**Hand-over after the visit to the national postal operator**

They build their own parcel-labelling gantries and are putting the straight axes out to tender. They need a ball screw linear stage, 1,500 a year, supplied as a bare axis. Motor, coupling and switches are theirs. All axes lie level, indoors, in paper and cardboard dust.

The tender's axis schedule fixes these ratings:
- 698 mm travel between the mechanical stops
- 80 kg payload, its centre up to 150 mm from the middle of the table in any horizontal direction
- 425 mm/s
- 3,240 N peak thrust either way, for moments only
- 800 N mean thrust for 5,000 km
- return to a position within ±0.05 mm

The stops should absorb a full-load run-in at full speed.

It must fit what they already have:
- **Bed:** flat, with two rows of nine M6 threads, 100 mm pitch, rows 46 mm apart.
- **Table:** its underside is 46 mm above the bed, level with an idle slide alongside. A carriage takes it on four M6 screws on a 46 mm square. They drill the table to suit.
- **Motor adapter:** 50 mm spigot, four M4 screws on a 60 mm circle. The coupling is bored 8 mm.
- **Switch strip:** five M2.6 screws at 200 mm pitch, 10 mm above the bed, on either side.

The bay is 1,150 mm long and 95 mm wide, and 70 mm high at the drive end. Two fitters lift the axis in over a conveyor, so it may weigh 20 kg at most.

As a public buyer they must be able to tender the spares too, so the bearings have to be catalogue sizes. Their technicians want to regrease without dismantling anything.

Price carries most of the marks. To win, we need a factory cost of about €750. How and where it is made is open.

The designer's answer:

**What the schedule means in newtons**

The payload weighs 785 N. With its centre 150 mm off, it tips the table with 118 N m, sideways or lengthwise. Thrust is separate: 3,240 N on the screw axis at worst, 800 N on average. At full speed the load carries ½ × 80 × 0.425² = 7.2 J into a stop.

**Frame and guide in 95 mm**

The usual layout is a base plate with two profile guides and a screw between them. Two size 15 carriages, 34 mm wide each, and a 28 mm nut already need 96 mm. Miniature guides would fit, but the cost aim would then carry two bought guides and a machined base.

I use one steel U-rail as both frame and guide, 86 mm wide and 42.5 mm high, with the blocks running inside. The floor is 10 mm thick and the opening 61 mm. The section of about 1,600 mm² weighs 11.7 kg over 940 mm. Thickening the walls to fill the 95 mm would add 2.8 kg and bring the stage to 19.3 kg, almost at the limit.

**Two blocks on four ball rows**

One block would leave more travel on the same rail. But the lengthwise 118 N m would act within its 81 mm steel body, as a couple of about 2.2 kN over two thirds of that length. Two blocks at 110 mm centres halve it to 1.07 kN.

Each block has two rows of 6 mm balls a side, 59 mm apart across the rail, with 45° contact. The lower rows carry the weight and the upper ones hold the block down. The contact lines of the two rows on a side meet 6 mm inside them, so a sideways offset acts over 47 mm and puts 118 / 0.047 = 2.5 kN on each side. Shared by two blocks, with the weight added, that is 1.5 kN downward, or 1.6 kN when the offset is oblique. Along its 45° contact the worst row then carries 2.2 kN, over about 12 balls.

The balls return through holes in the block. Moulded end caps turn them round, and a 1 mm wire keeps each row in when a block leaves the rail.

**A nut inside the block**

A bought flanged nut would need its own seat and screws. To serve the cost aim, the ball groove is cut straight into the block nearer the motor. It has 2.5 turns of 3.175 mm balls, and a moulded return underneath, where it leaves the table face free. The follower has a plain 17 mm bore and is towed by the table.

**Lead and diameter**

A 10 mm lead gives 425 mm/s at 2,550 rpm. A 5 mm lead would need 5,100 rpm, which this span can't stand. A 20 mm lead would double the torque. At 10 mm and 90 % efficiency, peak thrust takes 3,240 × 0.010 / (2π × 0.9) = 5.7 N m and the mean takes 1.4 N m.

The screw is 15 mm outside and 12.5 mm at the root. With the nut at the far end, 770 mm of it is pushed from the motor end. Hinged at both ends it buckles at π²EI/L² = 4.1 kN. A 12 mm screw with the same balls would fall to 1.4 kN.

Whirling is tighter. With the nut at the motor end, 870 mm hangs between it and the far bearing. If the nut holds the screw rigidly, the core whirls near 3,100 rpm. If it acts only as a hinge, that falls to about 2,000 rpm, below running speed. Either way the usual 20 % margin is missing.

**Holding 3,240 N at one end**

A face-to-face pair of 7001 angular contact bearings takes thrust both ways in the motor housing. A 608 floats at the far end, so the screw can grow: about 0.23 mm for 20 K over a metre. Fixing both ends would turn that growth into load.

Thrust toward the motor pulls the housing off the rail. The screw axis lies level with neither row of its four M4 screws, and the upper two take 1.2 kN each, or 138 MPa. The other way, four M4 screws in the bearing cover take 810 N each.

**Dust and grease**

Each cap carries a rubber seal that follows the floor, walls and raceways of the rail. Side seals press on the rail's top, and two felt pads wipe the screw at the nut. Grease nipples on the two outward caps feed all the rows of their block through grooves in the cap. The nut block's outward cap feeds the nut as well.

**Running into the stops**

A urethane buffer stands at the motor end and a smaller pad at the far end. Each strikes the block over a steel post in the cap, so the plastic ball turns are spared. The buffer gives 4.9 mm before the block meets the bearing cover. By estimate it has then taken 8.8 J at 4.7 kN, or only 5.4 J if the urethane comes soft. The far pad takes about 3 J.

**Making 1,500 a year**

- **Rail:** C45 channel, milled, with induction-hardened and ground raceways. Only the raceways need to be hard.
- **Blocks:** case-hardening steel, milled, hardened and ground.
- **Screw:** bought hardened shafting, so that no quench bends it after cutting. The ball grooves of screw and nut are finished by thread grinding, which is a cost risk.
- **Housings:** gravity die-cast aluminium, machined at seats, faces and holes. Milling the motor housing from solid would cut more than half the metal away, which the cost aim doesn't allow.
- **Caps, guides and return:** moulded acetal. With four caps and eight guides in a stage, the tools spread over 6,000 and 12,000 pieces a year.

**Assembly and service**

Each block is filled and closed on the bench. The screw is wound into the nut, the nut's balls are then fed in from below, and this set slides into the rail, then the follower. The motor housing goes on over the journal. Its holes have 0.25 mm of play each way on the dowels, so the nut block, run to that end, centres the bearing before the screws are tightened. The far end follows in the same way. Changing a bearing means removing one housing. The stage carries no cables or hoses.

**Check against the brief**

- **Travel:** met, 698 mm with the blocks touching. Each millimetre the table spreads them costs a millimetre.
- **Payload and offset:** 2.2 kN on the worst row from the weight alone; to be tested. Accelerating the offset load at peak thrust adds 3,240 × 0.15 = 486 N m, for which the rows must be worked out.
- **Speed:** missed, because of whirling. The usual limit of 80 % allows 2,490 rpm even with a rigid nut. The screw needs a thicker core or a stiffer far bearing, then the test.
- **Peak thrust:** to be tested. The bearing pair is at its limit, with no margin, so its maker must confirm the load. Hinged, the screw buckles at only 1.27 times the peak; this calls for the thicker core too.
- **Life:** to be tested. With an estimated nut rating of 6.4 kN, (6.4 / 0.8)³ × 10⁶ turns × 10 mm gives 5,120 km. The bearing pair's life at 800 N, and the guide rows' under the offset payload, still have to be confirmed.
- **Return to position:** to be tested. The nut's own play is 0.008 mm. A screw 20 K warmer than the rail shifts the nut 0.18 mm at the far end, so its warming must be worked out.
- **Stops:** missed at both ends. At the motor end the turning screw and the blocks add about 1.3 J to the load's 7.2 J, which leaves the buffer almost nothing for the motor's inertia, even if the urethane doesn't come soft. As it stands, the customer's switches must brake a full load to about 200 mm/s first. A hard hit on the buffer also puts about 3.8 kN on one M4 housing screw. Before release, both ends need a longer urethane buffer, sized at its softest for 8.5 J plus what the motor adds, and housing screws worked out for its full force. To keep the 698 mm, rail and screw must grow with the buffers, and a longer screw whirls sooner. None of these changes is in the model yet: it still has the short buffer and pad, the M4 housing screws, and the rail and screw at their present length.
- **Bay:** met by the bare axis, 1,040.5 of 1,150 mm long, 86 of 95 mm wide and 63 of 70 mm high. The customer has to check that motor and adapter fit the 109.5 mm left.
- **Table height and hole patterns:** met: 28 + 18 = 46 mm high, bed holes 100 × 46 mm, table holes 46 × 46 mm, motor end 50 and 60 mm, switch holes 200 mm apart. The motor housing stands 17 mm above the table face, so at that end the table may pass the nut block's steel by 9 mm at most.
- **Mass:** met, 16.5 of 20 kg.
- **Catalogue bearings:** met on the shaft, 7001 and 608. Guide blocks and nut aren't catalogue parts; whether the spares rule covers them is open with the customer.
- **Dust:** to be tested.
- **Greasing:** the nipples are reached along the open channel; to be tried with the customer's coupler.
- **Cost:** not costed; all pieces and the assembly must be priced against the €750 before the bid. The single rail, the nut cut into the block, the cast housings and the moulded caps serve it.

design.py (build123d, millimetres) builds the pieces and their assembly, and ends with product, the parts list, where each made piece names the folder of its shop programs. Its other words: bodies: what moves as one, the first standing still; joins: how the copies of a body hold; joints: a tree, each at 0 in the pose drawn; after: joints that move first; stops: copies that meet at the end of a range; couples: gears, screws, belts and cables; order: each copy with the way it comes from, and how far; show: about six seconds of the product at work; part_of: the larger machine; carries: the load of its use; yearly: how many are made in a year; spec: the ratings, loads, sizes and flows of such a product; lead: screwed in along its way; tools: tool points with their payload; tolerances: datums, sizes and fits that matter, by piece. Part 1 of 2:

FILE: design.py
"""Ball screw linear stage: an 86 x 42.5 steel U-rail, 940 long, with two ball-guided blocks and a 15 x 10 ball screw."""

from functools import cache
from math import atan, atan2, copysign, cos, degrees, hypot, pi, radians, sin, sqrt, tan

from build123d import *


# ---- Rail: x from its far end, z from its base
RAIL_L, RAIL_W, RAIL_H = 940, 86, 42.5
FLOOR_T, CHANNEL_W, FLOOR_R = 10, 61, 1
SHOULDER_H, SHOULDER_ANGLE = 7, 30
EDGE, SMALL_EDGE = 0.5, 0.3  # edge breaks and lead-in chamfers
AXIS_Z = 28  # screw axis above the base
BOLT_FIRST, BOLT_PITCH, BOLT_PAIRS, BOLT_SPAN = 70, 100, 9, 46
BOLT_D, BOLT_SINK_D, BOLT_SINK_DEPTH = 6.6, 11, 6.5  # for ISO 4762 M6
SENSOR_M, SENSOR_DEPTH, SENSOR_PITCH, SENSOR_COUNT, SENSOR_Z = 2.6, 4, 200, 5, 10  # for the optional sensor rail

# ---- From here on, heights count from the screw axis
END_Y, END_Z, END_M, END_DEPTH = 35, (-21, 7), 4, 10  # housing screws in the rail's ends
DOWEL_Y, DOWEL_Z, DOWEL_D, DOWEL_L, DOWEL_IN, DOWEL_GRIP = 37, -7, 4, 12, 7, 0.02  # m6 pins, tight in the rail; they carry and clock a housing, which floats 0.25 each way until the nut has centred it
HOUSING_BOTTOM = 1 - AXIS_Z  # both housings stay 1 clear of the mounting face
REAM_STOCK = 0.2
CLEAR = {3: 3.4, 4: 4.5}  # clearance holes
TAPS = {2: (0.4, 1.6), 2.6: (0.45, 2.15), 3: (0.5, 2.5), 4: (0.7, 3.3), 6: (1, 5)}  # pitch and core drill

# ---- Ball guide: four rows to a block
BALL_D, RACE_D, ROW_Y, ROW_Z = 6, 6.2, 29.5, (1, -11)
CONTACT, PRELOAD = radians(45), 0.002  # nominal contact angle of all balls; squeeze at each contact of a guide ball, set by the grade of ball
RACE_SHIFT = ((RACE_D - BALL_D) / 2 + PRELOAD) * cos(CONTACT)  # each groove lies off its row, across and in height
TURN_R, WAY_D, BALLS_A_ROW = 6, 6.4, 31  # ball turns and return holes
TURN_Y, WAY_Y, ROW_MID = ROW_Y - TURN_R, ROW_Y - 2 * TURN_R, sum(ROW_Z) / 2
WIRE_D, WIRE_GAP, WIRE_PLAY, WIRE_TURN, WIRE_BEND, WIRE_LEG = 1, 0.1, 0.05, 40, 2, 3  # a wire keeps each row in its block, and leads it into the turns on a tangent
WIRE_R = TURN_R + BALL_D / 2 + WIRE_GAP + WIRE_D / 2
CHASE_W, CHASE_Y = 1.6, 34  # the wire runs in this groove, in the bottom of the rail's raceway

# ---- Blocks
BLOCK_L, BLOCK_W, BLOCK_TOP = 81, 54.4, 18
BELLY_W, BELLY_TOP, BLOCK_BOTTOM, BELLY_CHAMFER = 57.4, 9, -17, 1
BAND_W, BAND_DEPTH = 21, 1
TABLE_SQUARE, TABLE_M, TABLE_DEPTH = 46, 6, 12  # the table's face: 4 x M6 on 46 x 46
SLOT_W, SLOT_DEPTH, SLOT_Y = 11, 2.5, 14
FLAG_Y, FLAG_M, FLAG_DEPTH = 24, 2, 5
CAP_M, CAP_SCREW_L, CAP_TAP_DEPTH = 3, 20, 8.5
SPIGOT_Y, SPIGOT_Z, SPIGOT_D, SPIGOT_L, SPIGOT_HOLE_D, SPIGOT_HOLE_DEPTH = 9, -13, 2.9, 2.5, 3, 3.5
FOLLOWER_BORE = 17

# ---- Ball screw: one right-hand start
LEAD, SCREW_D, PITCH_D, NUT_BALL_D = 10, 15, 15.75, 3.175
GROOVE_R, GROOVE_FLANK = 1.72, 30  # a Gothic arch with straight lips, thread-ground in the hard steel of screw and nut
GROOVE_PLAY = 0.002  # along the axis at each of a ball's four contacts, set by the grade of ball
NUT_BORE, NUT_L, NUT_RELIEF_D, NUT_TURNS, NUT_BALLS = 16.4, 36, 20, 2.5, 55
LEAD_ANGLE = degrees(atan(LEAD / (pi * PITCH_D)))

# ---- Ball return under the nut
LIFT = 4.5  # the balls keep the lead angle this far down, until they are clear of the screw
LEG_X, LEG_Y = NUT_TURNS * LEAD / 2 + LIFT * tan(radians(LEAD_ANGLE)), PITCH_D / 2
LEG_D, LEG_HOLE_D, DUCT_D, DUCT_Z, DUCT_BEND = 6.4, 6.5, 3.5, -14, 4
RETURN_TOP, LEG_WAIST, SCARF_D, TONGUE_D, TONGUE_TIP = -11.2, -7, 15.6, 2.9, -3
LID_L, LID_W, LID_R, LID_PLAY, LID_SCREW, LID_SCREW_L, LID_TAP_DEPTH, HORN_TOP = 38, 27, 5, 0.1, (12, 8.5), 8, 5.8, -12
LID_CORNER = 0.5  # the pocket's floor is rounded for the quench, and the lid chamfered to clear it
GATE_ROOM_D, GATE_ROOM = 5, 0.6  # a relief at each end of the return's seat takes the stub of its gate
DUCT_L, DUCT_ANGLE = 2 * hypot(LEG_X, LEG_Y), -degrees(atan2(LEG_Y, LEG_X))

# ---- End caps and seals
CAP_T, CAP_TOP, CAP_GAP, CAP_SHOULDER, DRAFT = 11, 16.5, 0.3, 14, 0.6
DIMPLE_Y, DIMPLE_D, DIMPLE_DEPTH = 17, 5, 2.2
CAP_BORE, CAP_WALL, CAP_FLOOR = 16.6, 1.7, 2.5
CORE_W, CORE_TOP, CORE_BOTTOM, CORE_R, EAR_W, EAR_BOTTOM, NOTCH_W, NOTCH_H = 24.6, 13, -14.6, 1.2, 31.6, 6.2, 30, 4.8  # cored out
MOUTH_W, ROOF_W, ROOF_DEPTH = 32, 41, 3.6
SCOOP_D, SCOOP_X, SCOOP_Y = 5.6, 4.2, 28.5  # the tongues that back the wires and take the balls over from them
GUIDE_H, GUIDE_PLAY, KEY_L, KEY_W, KEY_H = 20.8, 0.1, 1.5, 3.2, 1.7
PORT_Y, PORT_Z, PORT_D, PORT_M, PORT_PITCH = -22, 10, 5.2, 6, 0.75  # tapped M6 x 0.75 for the grease nipple
PORT_THREAD_L = 12  # of nipple and plug
POST_D, POST_L, POST_PLAY = 6, 12, 0.05  # a steel pin in the second port takes the blow of a stop to the block
OIL_Z, OIL_R, OIL_W, OIL_DEPTH, OIL_RING_D = 14.2, 11.8, 1.4, 0.8, 6
METER_W, METER_R = 0.9, 9.4  # the narrow way to the nut; it opens into the nut's grease room, and is blind on the follower
SEAL_T, SEAL_BORE, PLATE_T, PLATE_GAP, PLATE_R, PLATE_BORE, PLATE_PORT_D = 1, 15.2, 0.8, 2.4, 0.8, 16.5, 6.3
SKIRT_H, SKIRT_T, SKIRT_GAP, TAB_T, TAB_L, TAB_PLAY = 3.2, 1.1, 1.6, 0.9, 1.9, 0.1  # the end seal's slanted lip, and its tabs in the wires' grooves
SKIRT_BITE, LIP_BITE, WIPER_BITE = 0.3, 0.4, 0.2  # how far the lips of end and side seals, and the wipers, are pressed back
SEAT_H, SCREW_SEAT_D, PORT_SEAT_D, SEAT_PLAY = POST_L - CAP_T, 5.8, 8.4, 0.4  # the plate is clamped on four bosses that pass through the end seal, which isn't squeezed
WIPER_T, WIPER_PLAY, LOBE_R, LOBE_DEPTH = 2, 0.15, 3, 0.8
STRIP_W, STRIP_TOP = 5.8, 16.2
STRIP_T, LIP_T, LIP_LAND, BEAD_W, BEAD_H, STRIP_PLAY = 1.3, 1, 1.3, 1.9, 1.5, 0.05
CARRIER_T, CARRIER_H = 0.5, 6  # the side seal's steel backing
NOSE = BLOCK_L / 2 + CAP_T + SEAT_H + PLATE_T  # from a block's middle to the face of its seal plate

# ---- Motor housing: x from the face that lies on the rail
HOUSING_L, HOUSING_W, HOUSING_TOP, HOUSING_R, HOUSING_EDGE_R = 87.5, 83, 35, 4, 1.5
WALL_T, FLANGE_T, POCKET_W, POCKET_R = 23, 14, 61, 3
STEP_L, FOOT_TOP, NOSE_W, NOSE_TOP, NOSE_R = 15.5, 19, 72, 31.5, 4
RECESS_TOP, RECESS_BOTTOM, RECESS_DEPTH, RECESS_R = 26, -19.5, 9.3, 3.5
BUFFER_SEAT = 9  # depth of the land in the recess that the buffer stands on
CAST_DRAFT, CAST_STOCK, CAST_R = 1.5, 1, 1.5
PAD_X, PAD_L, PAD_DEPTH = 44.5, 20, 1  # milled flat on the near wall
PILOT_D, MOTOR_PCD, MOTOR_M, MOTOR_DEPTH = 50, 60, 4, 8  # pilot 50 H8 and 4 x M4 on PCD 60, for the motor's adapter plate
SINK_D, SINK_X, HOUSING_SCREW_L = 7.5, 21.5, 30
FIXED = (12, 28, 8)  # 7001 angular contact bearing, a face-to-face pair for 3240 N of thrust: bore, outside, width
SEAT_X, SHOULDER_D, RIB_W, RIB_T, RIB_TOP = 8, 24, 40, 4, 24  # a rib in the pocket backs the shoulder
COVER_W, COVER_R, COVER_T, COVER_BORE, COVER_SQUARE, COVER_M, COVER_SCREW_L = 37, 4.5, 3.5, 16, 28, 4, 12
COVER_GAP = 0.7  # the cover bears on the outer ring only, whatever the widths of the pair (ISO 492, matched rings)
COVER_HUB_D, COVER_HUB_H = 31, 2.2
NIPPLE_ROOM_D, NIPPLE_ROOM_DEPTH = 8, 4  # the nipple enters here while the buffer is squeezed
SCOOP_ROOM_D, SCOOP_ROOM_DEPTH = 8, 5  # and the cap's tongues and the end seal here
COVER_TAP_DEPTH, SCALLOP_R, DOWEL_HOLE_DEPTH = 10, 7, 6

# ---- Far housing
FAR_L, FAR_W, FAR_TOP, FAR_PLATE_T, FAR_R, BOSS_W, BOSS_R, FAR_SCREW_L = 13, 85, 16, 5.5, 2, 61, 4, 14
FLOATING = (8, 22, 7)  # 608 bearing
FAR_BORE_DEPTH, SPOT_D, SPOT_DEPTH = 10, 8, 0.3

# ---- Rubber stops
STOP_Y, STOP_Z, STOP_M, STOP_D, STOP_H, STOP_REACH = 22, 7, 4, 13, 9, 23.5
STUD_L, STUD_IN_PAD, BUFFER_STUD_L, BUFFER_TAP_DEPTH = 28, 5, 8, 9.5
BUFFER_H = 11  # it gives 4.9 before the block reaches the bearing cover, and has then taken 4.7 kN and 8.8 J

# ---- Screw shaft: lengths from the shoulder at the far bearing, which lies at the rail's far end
CLIP_D, CLIP_T, CLIP_SLOT, CLIP_EDGE, HEEL_D, HEEL_L = 6, 0.7, 0.75, 1.2, 12, 2  # groove for DIN 6799 6
TAIL_L = FLOATING[2] + CLIP_SLOT + CLIP_EDGE
TAIL_D = FLOATING[0] + 0.004  # the middle of k5, tight in the far bearing
NECK_D, NECK_FROM, NECK_TO = 12.2, 921, 937
JOURNAL_X = RAIL_L + SEAT_X
COLLAR_D, COLLAR_L, COLLAR_PLAY = 16.5, 3, 0.05
LOCK_M, LOCK_PITCH, LOCK_D, LOCK_FLATS, LOCK_L, GRUB_M, GRUB_L, GRUB_X = 12, 1, 22, 19, 6, 3, 5, 3
RELIEF_D, RELIEF_W = 10.4, 1.5
INPUT_D, INPUT_L = 8, 18  # 8 h7 for the coupling
COLLAR_X = JOURNAL_X + 2 * FIXED[2]
LOCK_X = COLLAR_X + COLLAR_L
INPUT_X = LOCK_X + LOCK_L
RELIEF_X = LOCK_X - RELIEF_W - EDGE

# ---- Where the blocks stand, and how far they go
BUTTON_H = 1.65
FOLLOWER_X, NUT_X = STOP_REACH + NOSE, 191
BUFFER_X = RAIL_L + BUFFER_SEAT - BUFFER_H
BACK = NUT_X - FOLLOWER_X - 2 * (NOSE + BUTTON_H)
FORTH = BUFFER_X - NOSE - NUT_X

SIDES = (1, -1)
ON_BASE = (Align.CENTER, Align.MIN)
UP = (Align.CENTER, Align.CENTER, Align.MIN)
DOWN = (Align.CENTER, Align.CENTER, Align.MAX)


def both(half):
    """An outline that is symmetric about its upright axis, from its right half."""
    return [*half, *((-y, z) for y, z in reversed(half))]


def facing(x, y, z, way):
    """A place on a face whose normal is way."""
    return Plane((x, y, z), z_dir=way).location


def core_depth(size, depth):
    """How deep the core drill's full diameter goes under a thread of that depth."""
    return depth + 2 * TAPS[size][0]


def drilled(d, depth):
    """A blind hole with a 140 degree point, down from its mouth."""
    with BuildPart() as hole:
        with BuildSketch(Plane.XZ):
            Polygon((0, 0), (0, -depth - d / 2 * tan(radians(20))), (d / 2, -depth), (d / 2, 0), align=None)
        revolve(axis=Axis.Z)
    return hole.part


@cache
def tapped(size, depth):
    """A blind tapped hole with its core hole and chamfer, down from its mouth."""
    with BuildPart() as hole:
        add(drilled(TAPS[size][1], core_depth(size, depth)))
        Cylinder(size / 2, depth, align=DOWN)
        Cone(size / 2, size * 0.55, size * 0.05, align=DOWN)
    return hole.part


def lead_in(d):
    """The chamfer at the mouth of a hole or groove."""
    with BuildPart() as cone:
        Cone(d / 2 - SMALL_EDGE, d / 2 + SMALL_EDGE, 2 * SMALL_EDGE, align=DOWN)
    return cone.part


def reamed(d, depth, grip):
    """A blind dowel hole over its drilled pilot, down from its mouth."""
    with BuildPart() as hole:
        add(drilled(d - REAM_STOCK, depth))
        Cylinder((d - grip) / 2, depth, align=DOWN)
        add(lead_in(d - grip))
    return hole.part


def race_centres(sign):
    """Centres of the four grooves: sign 1 in a block, -1 in the rail."""
    return [(s * (ROW_Y + sign * RACE_SHIFT), z + sign * RACE_SHIFT * (1 if z > ROW_MID else -1)) for s in SIDES for z in ROW_Z]


def flank_centre(sign):
    """Radius of the centres of the groove's two arcs, and how far each lies past its middle: sign 1 in the screw, -1 in the nut."""
    ball, spare = NUT_BALL_D / 2, GROOVE_R - NUT_BALL_D / 2
    slant = hypot(1, LEAD / (2 * pi * sqrt(PITCH_D / 2 * (PITCH_D / 2 - sign * ball * cos(CONTACT)))))  # a section along the axis cuts the groove askew
    return PITCH_D / 2 + sign * spare * cos(CONTACT), (spare - ball * (slant - 1)) * sin(CONTACT) - GROOVE_PLAY


def groove_turn(sign):
    """One turn of the ball groove about z, starting on +x."""
    (centre, past), flank = flank_centre(sign), radians(GROOVE_FLANK)
    root, out = (centre - sign * sqrt(GROOVE_R ** 2 - past ** 2), 0), centre + sign * 0.2
    (mid_r, mid_z), (r, z) = [(centre - sign * GROOVE_R * sin(angle), GROOVE_R * cos(angle) - past) for angle in (CONTACT, flank)]
    lip = z + abs(out - r) * tan(flank)
    with BuildSketch(Plane.XZ) as section:
        with BuildLine():
            for s in SIDES:
                ThreePointArc(root, (mid_r, s * mid_z), (r, s * z))
            Polyline((r, z), (out, lip), (out, -lip), (r, -z))
        make_face()
    return Solid.sweep(section.sketch.face(), Edge.make_helix(LEAD, LEAD, centre), is_frenet=True)


BOLT_HOLES = [(BOLT_FIRST + i * BOLT_PITCH, s * BOLT_SPAN / 2) for i in range(BOLT_PAIRS) for s in SIDES]
SENSOR_X = [BOLT_FIRST + i * SENSOR_PITCH for i in range(SENSOR_COUNT)]
END_SCREWS = [(s * END_Y, z) for s in SIDES for z in END_Z]
DOWELS = [(s * DOWEL_Y, DOWEL_Z) for s in SIDES]
CAP_SCREWS = [(s * TURN_Y, ROW_MID) for s in SIDES]
SPIGOTS = [(s * SPIGOT_Y, SPIGOT_Z) for s in SIDES]
WAYS = [(s * WAY_Y, z) for s in SIDES for z in ROW_Z]
ROWS = [(s * ROW_Y, z) for s in SIDES for z in ROW_Z]
PORTS = [(s * PORT_Y, PORT_Z) for s in SIDES]
SCOOP_ROOMS = [(s * CHANNEL_W / 2, z) for s in SIDES for z in ROW_Z]
GUIDES = [Location((0, s * TURN_Y, ROW_MID), (turn, 0, 0)) for s, turn in zip(SIDES, (0, 180))]
TABLE_HOLES = [(a * TABLE_SQUARE / 2, b * TABLE_SQUARE / 2) for a in SIDES for b in SIDES]
LEGS = [(-s * LEG_X, s * LEG_Y) for s in SIDES]
GATE_ROOMS = [(x + copysign((LEG_HOLE_D - GATE_ROOM_D) / 2 + GATE_ROOM, x), y) for x, y in LEGS]
LID_SCREWS = [(s * LID_SCREW[0], s * LID_SCREW[1]) for s in SIDES]
COVER_SCREWS = [(a * COVER_SQUARE / 2, b * COVER_SQUARE / 2) for a in SIDES for b in SIDES]
MOTOR_HOLES = [(a * MOTOR_PCD / 2 * cos(pi / 4), b * MOTOR_PCD / 2 * sin(pi / 4)) for a in SIDES for b in SIDES]
FLOOR_Z, RAIL_TOP = FLOOR_T - AXIS_Z, RAIL_H - AXIS_Z
SHOULDER_W = SHOULDER_H * tan(radians(SHOULDER_ANGLE))


def make_rail():
    w, c = RAIL_W / 2, CHANNEL_W / 2
    with BuildPart() as rail:
        with BuildSketch(Plane.YZ) as section:
            Polygon(*both([(c, FLOOR_T), (c, RAIL_H - EDGE), (c + EDGE, RAIL_H), (w - SHOULDER_W, RAIL_H), (w, RAIL_H - SHOULDER_H), (w, EDGE), (w - EDGE, 0)])[::-1], align=None)
            fillet([v for v in section.vertices() if abs(v.Y - FLOOR_T) < 0.01], FLOOR_R)
            with Locations(*[(y, AXIS_Z + z) for y, z in race_centres(-1)]):
                Circle(RACE_D / 2, mode=Mode.SUBTRACT)
            with Locations(*[(0, AXIS_Z + z) for z in ROW_Z]):
                Rectangle(2 * CHASE_Y, CHASE_W, mode=Mode.SUBTRACT)
        extrude(amount=RAIL_L)
        with Locations(*[(x, y, FLOOR_T) for x, y in BOLT_HOLES]):
            Cylinder(BOLT_D / 2, FLOOR_T, align=DOWN, mode=Mode.SUBTRACT)
            Cylinder(BOLT_SINK_D / 2, BOLT_SINK_DEPTH, align=DOWN, mode=Mode.SUBTRACT)
            add(lead_in(BOLT_SINK_D), mode=Mode.SUBTRACT)  # the end seals pass over this edge
        for x, way in ((0, -1), (RAIL_L, 1)):
            with Locations(*[facing(x, y, AXIS_Z + z, (way, 0, 0)) for y, z in END_SCREWS]):
                add(tapped(END_M, END_DEPTH), mode=Mode.SUBTRACT)
            with Locations(*[facing(x, y, AXIS_Z + z, (way, 0, 0)) for y, z in DOWELS]):
                add(reamed(DOWEL_D, DOWEL_IN, DOWEL_GRIP), mode=Mode.SUBTRACT)
            with Locations(*[facing(x, y, AXIS_Z + z, (way, 0, 0)) for y, z in race_centres(-1)]):
                add(lead_in(RACE_D), mode=Mode.SUBTRACT)
        with Locations(*[facing(x, s * w, SENSOR_Z, (0, s, 0)) for x in SENSOR_X for s in SIDES]):
            add(tapped(SENSOR_M, SENSOR_DEPTH), mode=Mode.SUBTRACT)
    return rail.part


@cache
def block_body():
    """What both blocks share: section, raceways, return holes, and the faces for table and caps."""
    w, b = BLOCK_W / 2, BELLY_W / 2
    with BuildPart() as body:
        with BuildSketch(Plane.YZ):
            Polygon(*both([(b - BELLY_CHAMFER, BLOCK_BOTTOM), (b, BLOCK_BOTTOM + BELLY_CHAMFER), (b, BELLY_TOP), (w, BELLY_TOP), (w, BLOCK_TOP - EDGE), (w - EDGE, BLOCK_TOP),
                           (BAND_W / 2, BLOCK_TOP), (BAND_W / 2, BLOCK_TOP - BAND_DEPTH)]), align=None)
            with Locations(*race_centres(1)):
                Circle(RACE_D / 2, mode=Mode.SUBTRACT)
            with Locations(*WAYS):
                Circle(WAY_D / 2, mode=Mode.SUBTRACT)
        extrude(amount=BLOCK_L / 2, both=True)
        with BuildSketch(Plane.XY.offset(BLOCK_TOP)):  # cross slots for a sensor flag
            for s in SIDES:
                SlotCenterPoint((0, s * w), (0, s * SLOT_Y), SLOT_W)
        extrude(amount=-SLOT_DEPTH, mode=Mode.SUBTRACT)
        with Locations(*[(x, y, BLOCK_TOP) for x, y in TABLE_HOLES]):
            add(tapped(TABLE_M, TABLE_DEPTH), mode=Mode.SUBTRACT)
        with Locations(*[(0, s * FLAG_Y, BLOCK_TOP - SLOT_DEPTH) for s in SIDES]):
            add(tapped(FLAG_M, FLAG_DEPTH), mode=Mode.SUBTRACT)
        for s in SIDES:
            with Locations(*[facing(s * BLOCK_L / 2, y, z, (s, 0, 0)) for y, z in CAP_SCREWS]):
                add(tapped(CAP_M, CAP_TAP_DEPTH), mode=Mode.SUBTRACT)
            with Locations(*[facing(s * BLOCK_L / 2, y, z, (s, 0, 0)) for y, z in SPIGOTS]):
                add(drilled(SPIGOT_HOLE_D, SPIGOT_HOLE_DEPTH), mode=Mode.SUBTRACT)
            for d, places in ((RACE_D, race_centres(1)), (WAY_D, WAYS)):  # the balls come in from the caps here
                with Locations(*[facing(s * BLOCK_L / 2, y, z, (s, 0, 0)) for y, z in places]):
                    add(lead_in(d), mode=Mode.SUBTRACT)
    return body.part


def make_follower_block():
    body = block_body()
    with BuildPart() as block:
        add(body)
        Cylinder(FOLLOWER_BORE / 2, BLOCK_L, rotation=(0, 90, 0), mode=Mode.SUBTRACT)
    return block.part


def lid_pocket():
    """The room for the lid in the nut block's underside."""
    with BuildPart() as pocket:
        with BuildSketch(Plane.XY.offset(BLOCK_BOTTOM)):
            RectangleRounded(LID_L + 2 * LID_PLAY, LID_W + 2 * LID_PLAY, LID_R + LID_PLAY)
        extrude(amount=DUCT_Z - BLOCK_BOTTOM)
        fillet(pocket.faces().sort_by(Axis.Z)[-1].edges(), LID_CORNER)
    return pocket.part


def make_nut_block():
    body, groove, pocket = block_body(), groove_turn(-1), lid_pocket()
    with BuildPart() as block:
        add(body)
        with BuildSketch(Plane.XY):  # bore, with a grease room at each end
            Polygon(*both([(BLOCK_L / 2, 0), (BLOCK_L / 2, NUT_RELIEF_D / 2), (NUT_L / 2, NUT_RELIEF_D / 2), (NUT_L / 2, NUT_BORE / 2)]), align=None)
        revolve(axis=Axis.X, mode=Mode.SUBTRACT)
        with Locations(*[Plane((i * LEAD, 0, 0), x_dir=(0, 0, 1), z_dir=(1, 0, 0)).location for i in range(-3, 3)]):
            add(groove, mode=Mode.SUBTRACT)
        add(pocket, mode=Mode.SUBTRACT)
        with BuildSketch(Plane.XY.offset(DUCT_Z)):  # seat for the ball return
            SlotCenterToCenter(DUCT_L, LEG_HOLE_D, rotation=DUCT_ANGLE)
            with Locations(*GATE_ROOMS):
                Circle(GATE_ROOM_D / 2)
        extrude(amount=RETURN_TOP - DUCT_Z, mode=Mode.SUBTRACT)
        with Locations(*LEGS):
            Cylinder(LEG_HOLE_D / 2, -RETURN_TOP, align=DOWN, mode=Mode.SUBTRACT)
        with Locations(*[facing(x, y, DUCT_Z, (0, 0, -1)) for x, y in LID_SCREWS]):
            add(tapped(CAP_M, LID_TAP_DEPTH), mode=Mode.SUBTRACT)
    return block.part


def shaft_profile():
    """Radius and length of the shaft's corners, from the far end to the input end."""
    tail, journal, r = TAIL_D / 2, FIXED[0] / 2, SCREW_D / 2
    clip, end = -FLOATING[2], INPUT_X + INPUT_L
    return [(tail - EDGE, -TAIL_L), (tail, EDGE - TAIL_L), (tail, clip - CLIP_SLOT), (CLIP_D / 2, clip - CLIP_SLOT), (CLIP_D / 2, clip), (tail, clip), (tail, 0),
            (HEEL_D / 2, 0), (HEEL_D / 2, HEEL_L), (r, HEEL_L), (r, NECK_FROM), (NECK_D / 2, NECK_FROM), (NECK_D / 2, NECK_TO), (r, NECK_TO), (r, JOURNAL_X),
            (journal, JOURNAL_X), (journal, RELIEF_X), (RELIEF_D / 2, RELIEF_X), (RELIEF_D / 2, RELIEF_X + RELIEF_W), (LOCK_M / 2, RELIEF_X + RELIEF_W),
            (LOCK_M / 2, INPUT_X - EDGE), (LOCK_M / 2 - EDGE, INPUT_X), (INPUT_D / 2, INPUT_X), (INPUT_D / 2, end - EDGE), (INPUT_D / 2 - EDGE, end)]


GROOVE_START = NUT_X % LEAD - LEAD  # the groove passes the top of the shaft here, and in the middle of the nut
CENTRE_D = 2.5  # 60 degree centre holes


def make_screw_shaft():
    groove, outline, centre = groove_turn(1), shaft_profile(), CENTRE_D / 2 / tan(radians(30))
    first, last = outline[0][1], outline[-1][1]
    with BuildPart() as shaft:
        with BuildSketch(Plane.YZ):
            Polygon((0, first + centre), (CENTRE_D / 2, first), *outline, (CENTRE_D / 2, last), (0, last - centre), align=None)
        revolve(axis=Axis.Z)
        with Locations(*[(0, 0, GROOVE_START + i * LEAD) for i in range(NECK_FROM // LEAD + 2)]):
            add(groove, mode=Mode.SUBTRACT)
    return shaft.part


def duct_plane():
    """The upright plane through both legs of the ball return."""
    return Plane.XZ.rotated((0, 0, DUCT_ANGLE))


def return_duct():
    """The ball return's way, open downward: across, round the inner wall of both bends, and up to the legs' waists."""
    with BuildPart() as duct:
        with BuildSketch(duct_plane()):
            with Locations((0, DUCT_Z)):
                Rectangle(DUCT_L, DUCT_BEND, align=ON_BASE)
            with Locations((0, DUCT_Z + DUCT_D / 2)):
                RectangleRounded(DUCT_L - DUCT_D, 2 * DUCT_BEND, DUCT_BEND - DUCT_D / 2, align=ON_BASE, mode=Mode.SUBTRACT)
        extrude(amount=DUCT_D / 2, both=True)
        with Locations(*[(x, y, DUCT_Z) for x, y in LEGS]):
            Cone(DUCT_D / 2 + 0.1, DUCT_D / 2 + 0.02, LEG_WAIST - DUCT_Z, align=UP)
    return duct.part


def tongue():
    """What fills the screw's groove behind the place where the balls leave it, on the +x side."""
    start = NUT_TURNS * LEAD / 2
    with BuildPart() as rib:
        with BuildLine() as path:
            Helix(LEAD, LEAD / 4, PITCH_D / 2)
        with BuildSketch(Plane(path.line @ 0, z_dir=path.line % 0)):
            Circle(TONGUE_D / 2)
        sweep(is_frenet=True)
    with BuildPart() as tip:
        with Locations(Plane((start, 0, 0), x_dir=(0, -1, 0), z_dir=(1, 0, 0))):
            add(rib.part)
        split(bisect_by=Plane.XY.offset(TONGUE_TIP), keep=Keep.BOTTOM)
    return tip.part


def make_ball_return():
    """Lifts the balls out of the screw's groove and leads them back under it."""
    duct, rib, lean = return_duct(), tongue(), tan(radians(DRAFT))
    with BuildPart() as scarf:  # room for the screw, less the two tongues that fill its groove
        Cylinder(SCARF_D / 2, LID_L, rotation=(0, 90, 0))
        with PolarLocations(0, 2):
            add(rib, mode=Mode.SUBTRACT)
    with BuildPart() as piece:
        with BuildSketch(Plane.XY.offset(DUCT_Z)):
            SlotCenterToCenter(DUCT_L, LEG_D, rotation=DUCT_ANGLE)
        extrude(amount=RETURN_TOP - DUCT_Z, taper=DRAFT)
        with Locations(*LEGS):
            Cone(LEG_D / 2 - 0.05, LEG_D / 2 - 0.05 + RETURN_TOP * lean, -RETURN_TOP, align=DOWN)
        add(scarf.part, mode=Mode.SUBTRACT)
        add(duct, mode=Mode.SUBTRACT)
        for x, y in LEGS:  # each mouth opens toward the groove, at the lead angle
            with Locations((x, y, 0)):
                Cone(DUCT_D / 2 + 0.02, DUCT_D / 2 + 0.1, -LEG_WAIST, align=DOWN, mode=Mode.SUBTRACT)
            with Locations(Location((x, y, -LIFT), (0, LEAD_ANGLE * y / LEG_Y, 0))):
                Cylinder(DUCT_D / 2 - 0.05, 2 * LIFT, align=UP, mode=Mode.SUBTRACT)
    return piece.part


def make_return_lid():
    """Closes the ball return; its two horns are the outer wall of the bends."""
    with BuildPart() as lid:
        with BuildSketch(Plane.XY.offset(DUCT_Z)):
            RectangleRounded(LID_L, LID_W, LID_R)
        extrude(amount=BLOCK_BOTTOM - DUCT_Z)
        chamfer(lid.faces().sort_by(Axis.Z)[-1].edges(), LID_CORNER)
        with BuildSketch(Plane.XY.offset(DUCT_Z)):
            SlotCenterToCenter(DUCT_L, DUCT_D - LID_PLAY, rotation=DUCT_ANGLE)
        extrude(amount=HORN_TOP - DUCT_Z)
        with BuildSketch(duct_plane()):
            with Locations((0, DUCT_Z - DUCT_D / 2)):
                RectangleRounded(DUCT_L + DUCT_D, 4 * DUCT_BEND, DUCT_BEND + DUCT_D / 2, align=ON_BASE)
        extrude(amount=DUCT_D / 2, both=True, mode=Mode.SUBTRACT)
        with Locations(*[facing(x, y, BLOCK_BOTTOM, (0, 0, -1)) for x, y in LID_SCREWS]):
            CounterSinkHole(CLEAR[CAP_M] / 2, 1.12 * CAP_M, counter_sink_angle=90)
    return lid.part


def cap_outline():
    """Corners of a cap, which stays clear of the rail."""
    w = CHANNEL_W / 2 - CAP_GAP
    return both([(w - FLOOR_R, BLOCK_BOTTOM), (w, BLOCK_BOTTOM + FLOOR_R), (w, CAP_SHOULDER), (BLOCK_W / 2, CAP_SHOULDER), (BLOCK_W / 2, CAP_TOP)])


def wire_hook():
    """From the middle of a turn: where the wire leaves the turn's wall, and where its leg begins."""
    turn = radians(WIRE_TURN)
    leaves = Vector(sin(turn), cos(turn)) * WIRE_R
    return leaves, leaves + Vector(sin(turn), cos(turn) - 1) * WIRE_BEND


def make_retainer_wire():
    """Runs outside a row of balls; each end follows the turn as its scoop, and stands in the cap."""
    with BuildPart() as wire:
        with BuildLine() as path:
            Line((-BLOCK_L / 2, WIRE_R), (BLOCK_L / 2, WIRE_R))
            for s in SIDES:
                scoop = JernArc((s * BLOCK_L / 2, WIRE_R), (s, 0), WIRE_R, -s * WIRE_TURN)
                knee = JernArc(scoop @ 1, scoop % 1, WIRE_BEND, s * WIRE_TURN)
                leg = Line(knee @ 1, knee @ 1 + Vector(s * WIRE_LEG, 0))
        with BuildSketch(Plane(leg @ 1, z_dir=(1, 0, 0))):
            Circle(WIRE_D / 2)
        sweep(path=path.wire())
    return wire.part


def wire_seat():
    """The slot in a turn's outer wall, and the hole for the wire's leg."""
    (leaves, leg), half = wire_hook(), WIRE_D / 2 + WIRE_PLAY
    r = WIRE_R + half
    with BuildPart() as seat:
        with BuildSketch():
            with BuildLine():
                floor = RadiusArc((0, r), leaves * (r / WIRE_R), r)
                Polyline(floor @ 1, (leg.X, leg.Y + half), (CAP_T, leg.Y + half), (CAP_T, leg.Y - half), (0, leg.Y - half), (0, r))
            make_face()
        extrude(amount=half, both=True)
    return seat.part


def guide_blank(play):
    """The half-round body of a turn guide about z, on the +x side; a key on its grease inlet lets it in one way only."""
    r, h = TURN_R + play, GUIDE_H / 2 + play
    lean = r * tan(radians(2 * DRAFT))
    with BuildPart() as blank:
        with BuildSketch(Plane.XZ):
            Polygon((0, -h), (r, lean - h), (r, h - lean), (0, h), align=None)
        revolve(axis=Axis.Z)
        split(bisect_by=Plane.YZ, keep=Keep.TOP)
        Box(KEY_H + play, r + KEY_L, KEY_W + 2 * play, align=(Align.MIN, Align.MAX, Align.CENTER))
    return blank.part


def turn_rooms():
    """What the cap leaves free behind its inner face: the guides, the ball turns, the rows' way into them, and the wires' seats."""
    blank, seat = guide_blank(GUIDE_PLAY), wire_seat()
    with BuildPart() as rooms:
        with Locations(*GUIDES):
            add(blank)
        with Locations(*[(0, s * TURN_Y, z) for s in SIDES for z in ROW_Z]):
            Torus(TURN_R, WAY_D / 2, rotation=(0, 0, 180))
        split(bisect_by=Plane.YZ, keep=Keep.TOP)
        with BuildSketch(Plane.YZ):
            with Locations(*[(s * (SCOOP_Y + TURN_R / 2), ROW_MID) for s in SIDES]):
                Rectangle(TURN_R, GUIDE_H - 1)
        extrude(amount=SCOOP_X, taper=2 * DRAFT)
        with Locations(*[guide * Pos(0, 0, z - ROW_MID) for guide in GUIDES for z in ROW_Z]):
            add(seat)
    return rooms.part


def oil_ways():
    """Grease grooves in the cap's inner face: from the port to the middle, then alike down both sides to the turn guides, and on to the nut."""
    below = (Align.CENTER, Align.MAX)
    with BuildPart() as ways:
        with BuildSketch(Plane.YZ):
            Circle(OIL_R + OIL_W / 2)
            with Locations((0, ROW_MID)):
                Rectangle(2 * TURN_Y, 2 * OIL_R, align=below, mode=Mode.SUBTRACT)
                Rectangle(2 * (TURN_Y - TURN_R), OIL_W)
            Circle(OIL_R - OIL_W / 2 + METER_W)
            Circle(OIL_R - OIL_W / 2, mode=Mode.SUBTRACT)
            with Locations((0, -METER_R)):
                Rectangle(METER_W, OIL_R - OIL_W / 2 + METER_W / 2 - METER_R, align=below)
            with Locations((PORT_Y / 2, OIL_Z)):
                Rectangle(OIL_W - PORT_Y, OIL_W)
            for y, z in ((PORT_Y, PORT_Z), (0, OIL_R)):
                with Locations((y, OIL_Z)):
                    Rectangle(OIL_W, OIL_Z - z, align=below)
        extrude(amount=OIL_DEPTH)
    return ways.part


def end_cap_moulding():
    """As moulded: x runs outward from the face that lies on the block."""
    rooms, ways, lean = turn_rooms(), oil_ways(), CAP_T * tan(radians(DRAFT))
    outer, w, p = Plane.YZ.offset(CAP_T), BLOCK_W / 2, STRIP_PLAY
    with BuildPart() as cap:
        with BuildSketch(Plane.YZ):
            Polygon(*cap_outline(), align=None)
            for s in SIDES:  # keyhole slots for the side seals
                slot = [(w, BELLY_TOP - p), (w + BEAD_W + p, BELLY_TOP - p), (w + BEAD_W + p, BELLY_TOP + BEAD_H + p), (w + STRIP_T + p, BELLY_TOP + BEAD_H + p), (w + STRIP_T + p, CAP_TOP), (w, CAP_TOP)]
                Polygon(*[(s * y, z) for y, z in slot][::s], align=None, mode=Mode.SUBTRACT)
            with Locations(*ROWS):
                Circle(SCOOP_D / 2)
        extrude(amount=CAP_T, taper=DRAFT)
        with BuildSketch(outer) as core:  # cored out to an even wall
            with Locations((0, CORE_BOTTOM)):
                Rectangle(CORE_W, CORE_TOP - CORE_BOTTOM, align=ON_BASE)
            with Locations((0, EAR_BOTTOM)):
                Rectangle(EAR_W, CORE_TOP - EAR_BOTTOM, align=ON_BASE)
            with Locations((0, ROW_MID)):
                Rectangle(NOTCH_W, NOTCH_H)
            fillet(core.vertices(), CORE_R)
        extrude(amount=CAP_FLOOR - CAP_T, taper=DRAFT, mode=Mode.SUBTRACT)
        with BuildSketch(outer) as mouth:  # shallower over the turns; the wiper lies here
            with Locations((0, CORE_BOTTOM)):
                Rectangle(MOUTH_W, CORE_TOP - CORE_BOTTOM, align=ON_BASE)
            with Locations((0, ROW_MID)):
                Rectangle(ROOF_W, NOTCH_H - 0.4)
            fillet(mouth.vertices(), CORE_R)
        extrude(amount=-ROOF_DEPTH, taper=DRAFT, mode=Mode.SUBTRACT)
        with Locations(facing(0, 0, 0, (1, 0, 0))):  # collar round the screw
            Cone(CAP_BORE / 2 + CAP_WALL + lean, CAP_BORE / 2 + CAP_WALL, CAP_T - WIPER_T, align=UP)
            Cone(CAP_BORE / 2, CAP_BORE / 2 + lean, CAP_T, align=UP, mode=Mode.SUBTRACT)
        add(rooms, mode=Mode.SUBTRACT)
        add(ways, mode=Mode.SUBTRACT)
        with Locations(*[facing(CAP_T + SEAT_H, y, z, (1, 0, 0)) for y, z in CAP_SCREWS]):
            Cylinder(SCREW_SEAT_D / 2, SEAT_H, align=DOWN)
            Hole(CLEAR[CAP_M] / 2)
        for (y, z), d in zip(PORTS, (PORT_D, POST_D + POST_PLAY + 2 * lean)):  # one is tapped for grease, the other holds the stop post
            with Locations(facing(CAP_T + SEAT_H, y, z, (1, 0, 0))):
                Cylinder(PORT_SEAT_D / 2, SEAT_H, align=DOWN)
                Cone(d / 2 - lean, d / 2, CAP_T + SEAT_H, align=DOWN, mode=Mode.SUBTRACT)
        with Locations(*[facing(0, y, z, (-1, 0, 0)) for y, z in SPIGOTS]):
            Cone(SPIGOT_D / 2, SPIGOT_D / 2 - lean, SPIGOT_L, align=UP)
        with Locations(*[(CAP_T / 2, s * DIMPLE_Y, CAP_TOP) for s in SIDES]):
            Cylinder(DIMPLE_D / 2, DIMPLE_DEPTH, align=DOWN, mode=Mode.SUBTRACT)
    return cap.part


def make_end_cap():
    moulding = end_cap_moulding()
    with BuildPart() as cap:
        add(moulding)
        with Locations(facing(CAP_T, PORT_Y, PORT_Z, (1, 0, 0))):
            Hole(PORT_M / 2)
    return cap.part


def guide_oil_ways():
    """Grease grooves in the guide's flat face: in at half height, round the cap screw, and alike to both rows."""
    with BuildPart() as ways:
        with BuildSketch(Plane.YZ):
            Rectangle(TURN_R + KEY_L, OIL_W, align=(Align.MAX, Align.CENTER))
            Circle(OIL_RING_D / 2)
            Rectangle(OIL_W, ROW_Z[0] - ROW_Z[1])
            with Locations(*[(0, z - ROW_MID) for z in ROW_Z]):
                Rectangle(2 * TURN_R, OIL_W)
        extrude(amount=OIL_DEPTH)
    return ways.part


def make_turn_guide():
    """The inner wall of two ball turns."""
    blank, ways = guide_blank(0), guide_oil_ways()
    with BuildPart() as guide:
        add(blank)
        with Locations(*[(0, 0, z - ROW_MID) for z in ROW_Z]):
            Torus(TURN_R, WAY_D / 2, rotation=(0, 0, 180), mode=Mode.SUBTRACT)
        Cylinder(CLEAR[CAP_M] / 2, 4 * TURN_R, rotation=(0, 90, 0), mode=Mode.SUBTRACT)
        add(ways, mode=Mode.SUBTRACT)
    return guide.part


def plate_outline():
    with BuildSketch() as outline:
        with Locations((0, FLOOR_Z + PLATE_GAP)):
            RectangleRounded(CHANNEL_W - 2 * PLATE_GAP, CAP_TOP - FLOOR_Z - PLATE_GAP, PLATE_R, align=ON_BASE)
    return outline.sketch


def skirt(start, inset):
    """The rail's inside as a funnel from that height to the lip's edge, inset behind the lip's outer face."""
    with BuildPart() as funnel:
        for height in (start, SKIRT_H):
            gap = SKIRT_GAP + inset - (SKIRT_GAP + SKIRT_BITE) * height / SKIRT_H
            with BuildSketch(Plane.XY.offset(height)):
                with Locations((0, FLOOR_Z + gap)):
                    RectangleRounded(CHANNEL_W - 2 * gap, RAIL_H, FLOOR_R, align=ON_BASE)
                with Locations(*[(y - copysign(gap / 4, y), z) for y, z in race_centres(-1)]):
                    Circle(RACE_D / 2 - 3 * gap / 4)
        loft(ruled=True)
    return funnel.part


def make_end_seal():
    """Vulcanised to the seal plate. Its thin lip leans away from the block, and wipes the floor, walls and raceways of the rail with about 0.015 N a mm."""
    outside, inside, outline = skirt(0, 0), skirt(SEAL_T, SKIRT_T), plate_outline()
    with BuildPart() as seal:
        add(outside)
        add(inside, mode=Mode.SUBTRACT)
        split(bisect_by=Plane.XZ.offset(-CAP_SHOULDER), keep=Keep.TOP)
        extrude(outline, amount=SEAL_T)
        with Locations(*[(s * (CHASE_Y - TAB_PLAY - TAB_L / 2), z, SKIRT_H) for s in SIDES for z in ROW_Z]):
            Box(TAB_L, CHASE_W - 2 * TAB_PLAY, TAB_T, align=DOWN)
        Hole(SEAL_BORE / 2)
        for places, d in ((CAP_SCREWS, SCREW_SEAT_D), (PORTS, PORT_SEAT_D)):
            with Locations(*places):
                Cylinder((d + SEAT_PLAY) / 2, SEAL_T, align=UP, mode=Mode.SUBTRACT)
    return seal.part


def make_seal_plate():
    outline = plate_outline()
    with BuildPart() as plate:
        with BuildSketch():
            add(outline)
            Circle(PLATE_BORE / 2, mode=Mode.SUBTRACT)
            with Locations(*CAP_SCREWS):
                Circle(CLEAR[CAP_M] / 2, mode=Mode.SUBTRACT)
            with Locations((PORT_Y, PORT_Z)):
                Circle(PLATE_PORT_D / 2, mode=Mode.SUBTRACT)
        extrude(amount=PLATE_T)
    return plate.part


LOBE_ANGLE = 90 + 360 * (BLOCK_L / 2 + CAP_T - WIPER_T / 2) / LEAD  # where the groove passes the wiper


def make_screw_wiper():
    """A felt pad whose lobe runs in the screw's groove."""
    with BuildPart() as wiper:
        with BuildSketch():
            with Locations((0, CORE_BOTTOM + WIPER_PLAY)):
                RectangleRounded(MOUTH_W - 2 * WIPER_PLAY, CORE_TOP - CORE_BOTTOM - 2 * WIPER_PLAY, CORE_R, align=ON_BASE)
            Circle(SCREW_D / 2 - WIPER_BITE, mode=Mode.SUBTRACT)
            with PolarLocations(SCREW_D / 2 - LOBE_DEPTH + LOBE_R, 1, LOBE_ANGLE):
                Circle(LOBE_R)
        extrude(amount=WIPER_T)
    return wiper.part


STRIP_L = BLOCK_L + 2 * CAP_T
STRIP_SECTION = [(CARRIER_T, BELLY_TOP), (BEAD_W, BELLY_TOP), (BEAD_W, BELLY_TOP + BEAD_H), (STRIP_T, BELLY_TOP + BEAD_H), (STRIP_T, STRIP_TOP - LIP_T), (STRIP_W / 2, STRIP_TOP - LIP_T),
                 (STRIP_W - LIP_LAND, RAIL_TOP - LIP_BITE), (STRIP_W, RAIL_TOP - LIP_BITE), (STRIP_W, RAIL_TOP - LIP_BITE + LIP_T), (STRIP_W / 2, STRIP_TOP), (0, STRIP_TOP),
                 (0, BELLY_TOP + CARRIER_H), (CARRIER_T, BELLY_TOP + CARRIER_H)]
CARRIER_PLACE = Location((0, CARRIER_T, BELLY_TOP), (90, 0, 0))


def make_side_seal():
    """Vulcanised to its carrier. Its bead sits in both caps, its lip presses on the rail's top."""
    with BuildPart() as strip:
        with BuildSketch(Plane.YZ):
            Polygon(*STRIP_SECTION, align=None)
        extrude(amount=STRIP_L / 2, both=True)
    return strip.part


def make_seal_carrier():
    """Stands on edge in the side seal, and holds its lip down from cap to cap."""
    with BuildPart() as carrier:
        with BuildSketch():
            Rectangle(STRIP_L, CARRIER_H, align=ON_BASE)
        extrude(amount=CARRIER_T)
    return carrier.part


def cast_lean(z):
    """How far a side of the motor housing has leaned in at that height."""
    return (z - HOUSING_BOTTOM) * tan(radians(CAST_DRAFT))


def coupling_pocket():
    """Open at top and bottom; the rib on its bearing wall runs down to the base."""
    with BuildPart() as rib:
        with BuildSketch(Plane.XY.offset(HOUSING_BOTTOM)):
            with Locations((WALL_T + cast_lean(HOUSING_TOP) + RIB_T, 0)):
                Trapezoid(RIB_W + 4 * RIB_T, 2 * RIB_T, 45, rotation=-90, align=(Align.CENTER, Align.MAX))
        extrude(amount=HOUSING_TOP - HOUSING_BOTTOM, taper=CAST_DRAFT)
        split(bisect_by=Plane((WALL_T, 0, RIB_TOP), z_dir=(2, 0, 1)), keep=Keep.BOTTOM)
    with BuildPart() as pocket:
        with BuildSketch(Plane.XY.offset(HOUSING_TOP)):
            with Locations((WALL_T, 0)):
                RectangleRounded(HOUSING_L - WALL_T - FLANGE_T, POCKET_W, POCKET_R, align=(Align.MIN, Align.CENTER))
        extrude(amount=HOUSING_BOTTOM - HOUSING_TOP, taper=CAST_DRAFT)
        add(rib.part, mode=Mode.SUBTRACT)
    return pocket.part


def motor_housing_casting():
    """As cast: parted at the base, with stock on both ends."""
    base, stock, pocket = Plane.XY.offset(HOUSING_BOTTOM), CAST_STOCK + cast_lean(HOUSING_TOP), coupling_pocket()
    left = (Align.MIN, Align.CENTER)
    with BuildPart() as nose:
        with BuildSketch(base):
            with Locations((-stock, 0)):
                Rectangle(stock + STEP_L + HOUSING_R, NOSE_W, align=left)
        extrude(amount=NOSE_TOP - HOUSING_BOTTOM, taper=CAST_DRAFT)
        fillet(nose.faces().sort_by(Axis.Z)[-1].edges().filter_by(Axis.X), NOSE_R)
    with BuildPart() as foot:
        with BuildSketch(base):
            with Locations((-stock, 0)):
                Rectangle(stock + STEP_L + HOUSING_R, HOUSING_W, align=left)
        extrude(amount=FOOT_TOP - HOUSING_BOTTOM, taper=CAST_DRAFT)
    with BuildPart() as casting:
        with BuildSketch(base):
            start = STEP_L - cast_lean(HOUSING_TOP)
            with Locations((start, 0)):
                Rectangle(HOUSING_L + stock - start, HOUSING_W, align=left)
        extrude(amount=HOUSING_TOP - HOUSING_BOTTOM, taper=CAST_DRAFT)
        upright = [e for e in casting.edges() if abs(e.tangent_at().Z) > 0.9]
        fillet([e for e in upright if e.center().X > WALL_T], HOUSING_R)
        fillet([e for e in casting.edges() if abs(e.tangent_at().Z) > 0.9 and e.center().X < WALL_T], 2 * HOUSING_EDGE_R)
        fillet(casting.faces().sort_by(Axis.Z)[-1].edges(), HOUSING_EDGE_R)
        add(nose.part)
        add(foot.part)
        fillet([e for e in casting.edges().filter_by(Axis.Y) if abs(e.center().Z - NOSE_TOP) < 0.01 and e.center().X > 0], CAST_R)
        add(pocket, mode=Mode.SUBTRACT)
    return casting.part


def recess():
    """The room behind the rail's end, for the bearing cover, the buffer and the grease nipple."""
    with BuildSketch() as room:
        with Locations((0, RECESS_BOTTOM)):
            RectangleRounded(CHANNEL_W, RECESS_TOP - RECESS_BOTTOM, RECESS_R, align=ON_BASE)
    return room.sketch

def make_motor_housing():
    casting, room = motor_housing_casting(), recess()
    front, back = (-1, 0, 0), (1, 0, 0)
    with BuildPart() as housing:
        add(casting)
        split(bisect_by=Plane.YZ, keep=Keep.TOP)
        split(bisect_by=Plane.YZ.offset(HOUSING_L), keep=Keep.BOTTOM)
        extrude(Plane.YZ * room, amount=BUFFER_SEAT, mode=Mode.SUBTRACT)
        with BuildSketch(Plane.YZ) as floor:  # sunk clear of the cover, round the buffer's land
            add(room)
            SlotCenterPoint((CHANNEL_W / 2, STOP_Z), (STOP_Y, STOP_Z), STOP_D, mode=Mode.SUBTRACT)
            fillet([v for v in floor.vertices() if v.X > STOP_Y + 1 and abs(v.Y - STOP_Z) < STOP_D], RECESS_R)
        extrude(amount=RECESS_DEPTH, mode=Mode.SUBTRACT)
        with BuildSketch(Plane.XY):  # bearing seat and motor pilot, in line
            r, p, shoulder, pocket = FIXED[1] / 2, PILOT_D / 2, SEAT_X + 2 * FIXED[2], HOUSING_L / 2
            Polygon((RECESS_DEPTH, 0), (RECESS_DEPTH, r + EDGE), (RECESS_DEPTH + EDGE, r), (shoulder, r), (shoulder, SHOULDER_D / 2), (pocket, SHOULDER_D / 2),
                    (pocket, p), (HOUSING_L - EDGE, p), (HOUSING_L, p + EDGE), (HOUSING_L, 0), align=None)
        revolve(axis=Axis.X, mode=Mode.SUBTRACT)
        with Locations(*[facing(HOUSING_L, y, z, back) for y, z in END_SCREWS]):
            CounterBoreHole(CLEAR[END_M] / 2, SINK_D / 2, HOUSING_L - SINK_X)
        with Locations(*[facing(HOUSING_L, y, z, back) for y, z in MOTOR_HOLES]):
            add(tapped(MOTOR_M, MOTOR_DEPTH), mode=Mode.SUBTRACT)
        with Locations(*[facing(RECESS_DEPTH, y, z, front) for y, z in COVER_SCREWS]):
            add(tapped(COVER_M, COVER_TAP_DEPTH), mode=Mode.SUBTRACT)
        with Locations(facing(BUFFER_SEAT, STOP_Y, STOP_Z, front)):
            add(tapped(STOP_M, BUFFER_TAP_DEPTH), mode=Mode.SUBTRACT)
        with Locations(facing(RECESS_DEPTH, PORT_Y, PORT_Z, front)):
            add(drilled(NIPPLE_ROOM_D, NIPPLE_ROOM_DEPTH), mode=Mode.SUBTRACT)
        with Locations(*[facing(0, y, z, front) for y, z in DOWELS]):
            add(drilled(CLEAR[DOWEL_D], DOWEL_HOLE_DEPTH), mode=Mode.SUBTRACT)
            add(lead_in(CLEAR[DOWEL_D]), mode=Mode.SUBTRACT)
        with Locations(*[facing(0, y, z, front) for y, z in SCOOP_ROOMS]):
            Cylinder(SCOOP_ROOM_D / 2, SCOOP_ROOM_DEPTH, align=DOWN, mode=Mode.SUBTRACT)
        with Locations((PAD_X, -HOUSING_W / 2, HOUSING_TOP)):
            Box(PAD_L, HOUSING_W / 2, PAD_DEPTH, align=DOWN, mode=Mode.SUBTRACT)
    return housing.part


def far_housing_casting():
    """As cast: z runs outward from the face that lies on the rail, parted in the stock on that face."""
    with BuildPart() as casting:
        with BuildSketch(Plane.XY.offset(-CAST_STOCK)):
            with Locations((0, HOUSING_BOTTOM)):
                RectangleRounded(FAR_W, FAR_TOP - HOUSING_BOTTOM, FAR_R, align=ON_BASE)
        extrude(amount=CAST_STOCK + FAR_PLATE_T, taper=CAST_DRAFT)
        with BuildSketch(Plane.XY.offset(-CAST_STOCK)):
            with Locations((0, HOUSING_BOTTOM)):
                RectangleRounded(BOSS_W, FAR_TOP - HOUSING_BOTTOM, BOSS_R, align=ON_BASE)
        extrude(amount=CAST_STOCK + FAR_L, taper=CAST_DRAFT)
        fillet(casting.faces().sort_by(Axis.Z)[-1].edges(), HOUSING_EDGE_R)
    return casting.part


def make_far_housing():
    casting = far_housing_casting()
    with BuildPart() as housing:
        add(casting)
        split(bisect_by=Plane.XY, keep=Keep.TOP)
        with BuildSketch(Plane.XZ):  # the bearing floats in this seat
            r = FLOATING[1] / 2
            Polygon((0, 0), (r + EDGE, 0), (r, EDGE), (r, FAR_BORE_DEPTH), (0, FAR_BORE_DEPTH), align=None)
        revolve(axis=Axis.Z, mode=Mode.SUBTRACT)
        with Locations(*[(y, z, FAR_PLATE_T) for y, z in END_SCREWS]):
            CounterBoreHole(CLEAR[END_M] / 2, SPOT_D / 2, SPOT_DEPTH)
        with Locations(*DOWELS):
            Hole(CLEAR[DOWEL_D] / 2)
        with Locations((STOP_Y, STOP_Z)):
            Hole(STOP_M / 2)
    return housing.part


COVER_STEP = RECESS_DEPTH - SEAT_X - COVER_GAP  # the outer ring stands this far into the cover
COVER_PLAY, COVER_RELIEF = 0.1, 0.4


def make_bearing_cover():
    """Centres on the first outer ring and clamps both."""
    with BuildPart() as cover:
        with BuildSketch():
            RectangleRounded(COVER_W, COVER_W, COVER_R)
        extrude(amount=COVER_T)
        Cylinder(COVER_HUB_D / 2, COVER_HUB_H, align=DOWN)
        with Locations(*[(s * STOP_Y, STOP_Z) for s in SIDES]):
            Hole(SCALLOP_R)
        with Locations((0, 0, COVER_T)):
            CounterBoreHole(COVER_BORE / 2, (FIXED[1] + COVER_PLAY) / 2, COVER_STEP)
            Cylinder(SHOULDER_D / 2, COVER_STEP + COVER_RELIEF, align=DOWN, mode=Mode.SUBTRACT)
        with Locations(*COVER_SCREWS):
            Hole(CLEAR[COVER_M] / 2)
    return cover.part


def make_collar():
    with BuildPart() as collar:
        Cylinder(COLLAR_D / 2, COLLAR_L, align=UP)
        Hole((FIXED[0] + COLLAR_PLAY) / 2)
        chamfer(collar.edges().filter_by(GeomType.CIRCLE), SMALL_EDGE)
    return collar.part


def make_lock_nut():
    """M12 x 1, four spanner flats, and a set screw in one corner."""
    with BuildPart() as nut:
        Cylinder(LOCK_D / 2, LOCK_L, align=UP)
        chamfer(nut.edges().filter_by(GeomType.CIRCLE), EDGE)
        Box(LOCK_FLATS, LOCK_FLATS, LOCK_L, rotation=(0, 0, 45), align=UP, mode=Mode.INTERSECT)
        Hole(LOCK_M / 2)
        with Locations(facing(0, LOCK_D / 2, GRUB_X, (0, 1, 0))):
            Cylinder(GRUB_M / 2, LOCK_D / 2, align=DOWN, mode=Mode.SUBTRACT)
    return nut.part


# ---- Bought parts


def turned(*corners):
    """A round part from the corners (radius, z) of its half section."""
    with BuildPart() as part:
        with BuildSketch(Plane.XZ):
            Polygon(*corners, align=None)
        revolve(axis=Axis.Z)
    return part.part


def socketed(blank, top, key, depth):
    with BuildPart() as screw:
        add(blank)
        with BuildSketch(Plane.XY.offset(top)):
            RegularPolygon(key / 2, 6, major_radius=False)
        extrude(amount=-depth, mode=Mode.SUBTRACT)
    return screw.part


def shank(d, length):
    return (0, -length), (0.38 * d, -length), (d / 2, 0.12 * d - length)


def make_socket_screw(length):
    """ISO 4762 M4."""
    return socketed(turned(*shank(4, length), (2, 0), (3.5, 0), (3.5, 3.6), (3.15, 4), (0, 4)), 4, 3, 2.2)


def make_cap_screw():
    """ISO 7380 M3."""
    return socketed(turned(*shank(3, CAP_SCREW_L), (1.5, 0), (2.85, 0), (2.85, 0.25), (2.6, 0.66), (1.3, BUTTON_H), (0, BUTTON_H)), BUTTON_H, 2, 1)


def make_cover_screw():
    """ISO 7380 M4."""
    return socketed(turned(*shank(4, COVER_SCREW_L), (2, 0), (3.8, 0), (3.8, 0.33), (3.45, 0.88), (1.55, 2.2), (0, 2.2)), 2.2, 2.5, 1.3)


def make_lid_screw():
    """ISO 10642 M3."""
    return socketed(turned(*shank(3, LID_SCREW_L), (1.5, -1.86), (3.36, 0), (0, 0)), 0, 2, 1.3)


def make_set_screw():
    """M3, with a brass tip that spares the shaft's thread."""
    return socketed(turned(*shank(GRUB_M, GRUB_L), (GRUB_M / 2, 0), (0, 0)), 0, 1.5, 1.2)


def make_pin(d, length):
    """ISO 2338."""
    r, c = d / 2, d / 10
    return turned((0, 0), (r - c, 0), (r, c), (r, length - c), (r - c, length), (0, length))


def make_stop_nut():
    """ISO 4032 M4."""
    blank = turned((2, 0), (3.4, 0), (4.1, 0.43), (4.1, 2.77), (3.4, 3.2), (2, 3.2))
    with BuildPart() as nut:
        add(blank)
        with BuildSketch():
            RegularPolygon(3.5, 6, major_radius=False)
        extrude(amount=3.2, mode=Mode.INTERSECT)
    return nut.part


def make_clip():
    """DIN 6799 6, open toward +x."""
    with BuildPart() as clip:
        with BuildSketch():
            Circle(6)
            Circle(CLIP_D / 2, mode=Mode.SUBTRACT)
            Rectangle(6, 5.3, align=(Align.MIN, Align.CENTER), mode=Mode.SUBTRACT)
        extrude(amount=CLIP_T)
    return clip.part


def ring_split(bore, outside):
    return bore / 2 + 0.16 * (outside - bore)


def make_inner_ring(bore, outside, width):
    r = ring_split(bore, outside)
    return turned((bore / 2, 0), (r, 0), (r, width), (bore / 2, width))


def make_outer_ring(bore, outside, width):
    """With its balls and shields."""
    r, rim = ring_split(bore, outside) + 0.1, outside / 2 - 0.16 * (outside - bore)
    return turned((r, 0.3), (rim, 0.3), (rim, 0), (outside / 2, 0), (outside / 2, width), (rim, width), (rim, width - 0.3), (r, width - 0.3))


def make_ball(d):
    with BuildPart() as ball:
        Sphere(d / 2)
    return ball.part


def make_grease_nipple():
    """Straight nipple, M6 x 0.75, with the 6.5 head and 7 hexagon of DIN 71412."""
    with BuildPart() as nipple:
        with BuildSketch(Plane.XZ):
            with BuildLine():
                Polyline((2.1, 3.6), (2.1, 2), (PORT_M / 2, 2), (PORT_M / 2, -PORT_THREAD_L), (1, -PORT_THREAD_L), (1, 8.5), (2, 8.5))
                ThreePointArc((2, 8.5), (3.25, 6), (2.1, 3.6))
            make_face()
        revolve(axis=Axis.Z)
        with BuildSketch():
            RegularPolygon(3.5, 6, major_radius=False, rotation=30)
            Circle(1, mode=Mode.SUBTRACT)
        extrude(amount=2)
    return nipple.part


def make_port_plug():
    return socketed(turned(*shank(PORT_M, PORT_THREAD_L), (PORT_M / 2, 0), (4.25, 0), (4.25, 1.2), (3.95, 1.5), (0, 1.5)), 1.5, 3, 2.5)


def make_stop_pad():
    r = STOP_D / 2
    return turned((STOP_M / 2, 0), (r, 0), (r, STOP_H - EDGE), (r - EDGE, STOP_H), (0, STOP_H), (0, STUD_IN_PAD), (STOP_M / 2, STUD_IN_PAD))


def make_stop_stud():
    return turned(*shank(STOP_M, STUD_L), (STOP_M / 2, 0), (0, 0))


def make_buffer():
    r = STOP_D / 2
    return turned(*shank(STOP_M, BUFFER_STUD_L), (STOP_M / 2, 0), (r, 0), (r, BUFFER_H - EDGE), (r - EDGE, BUFFER_H), (0, BUFFER_H))


# ---- Where the balls lie, from the middle of their block


def guide_ball_places():
    """Four closed circuits: along the raceway, round a turn, back through the block, round the other turn."""
    half, places = BLOCK_L + pi * TURN_R, []
    for i in range(BALLS_A_ROW):
        lap, run = divmod((BLOCK_L / 2 + 2 * half * i / BALLS_A_ROW) % (2 * half), half)
        angle, way = max(run - BLOCK_L, 0) / TURN_R, -1 if lap else 1
        x, y = min(run, BLOCK_L) - BLOCK_L / 2 + TURN_R * sin(angle), TURN_R * cos(angle)
        places += [(way * x, s * (TURN_Y + way * y), z) for s in SIDES for z in ROW_Z]
    return places
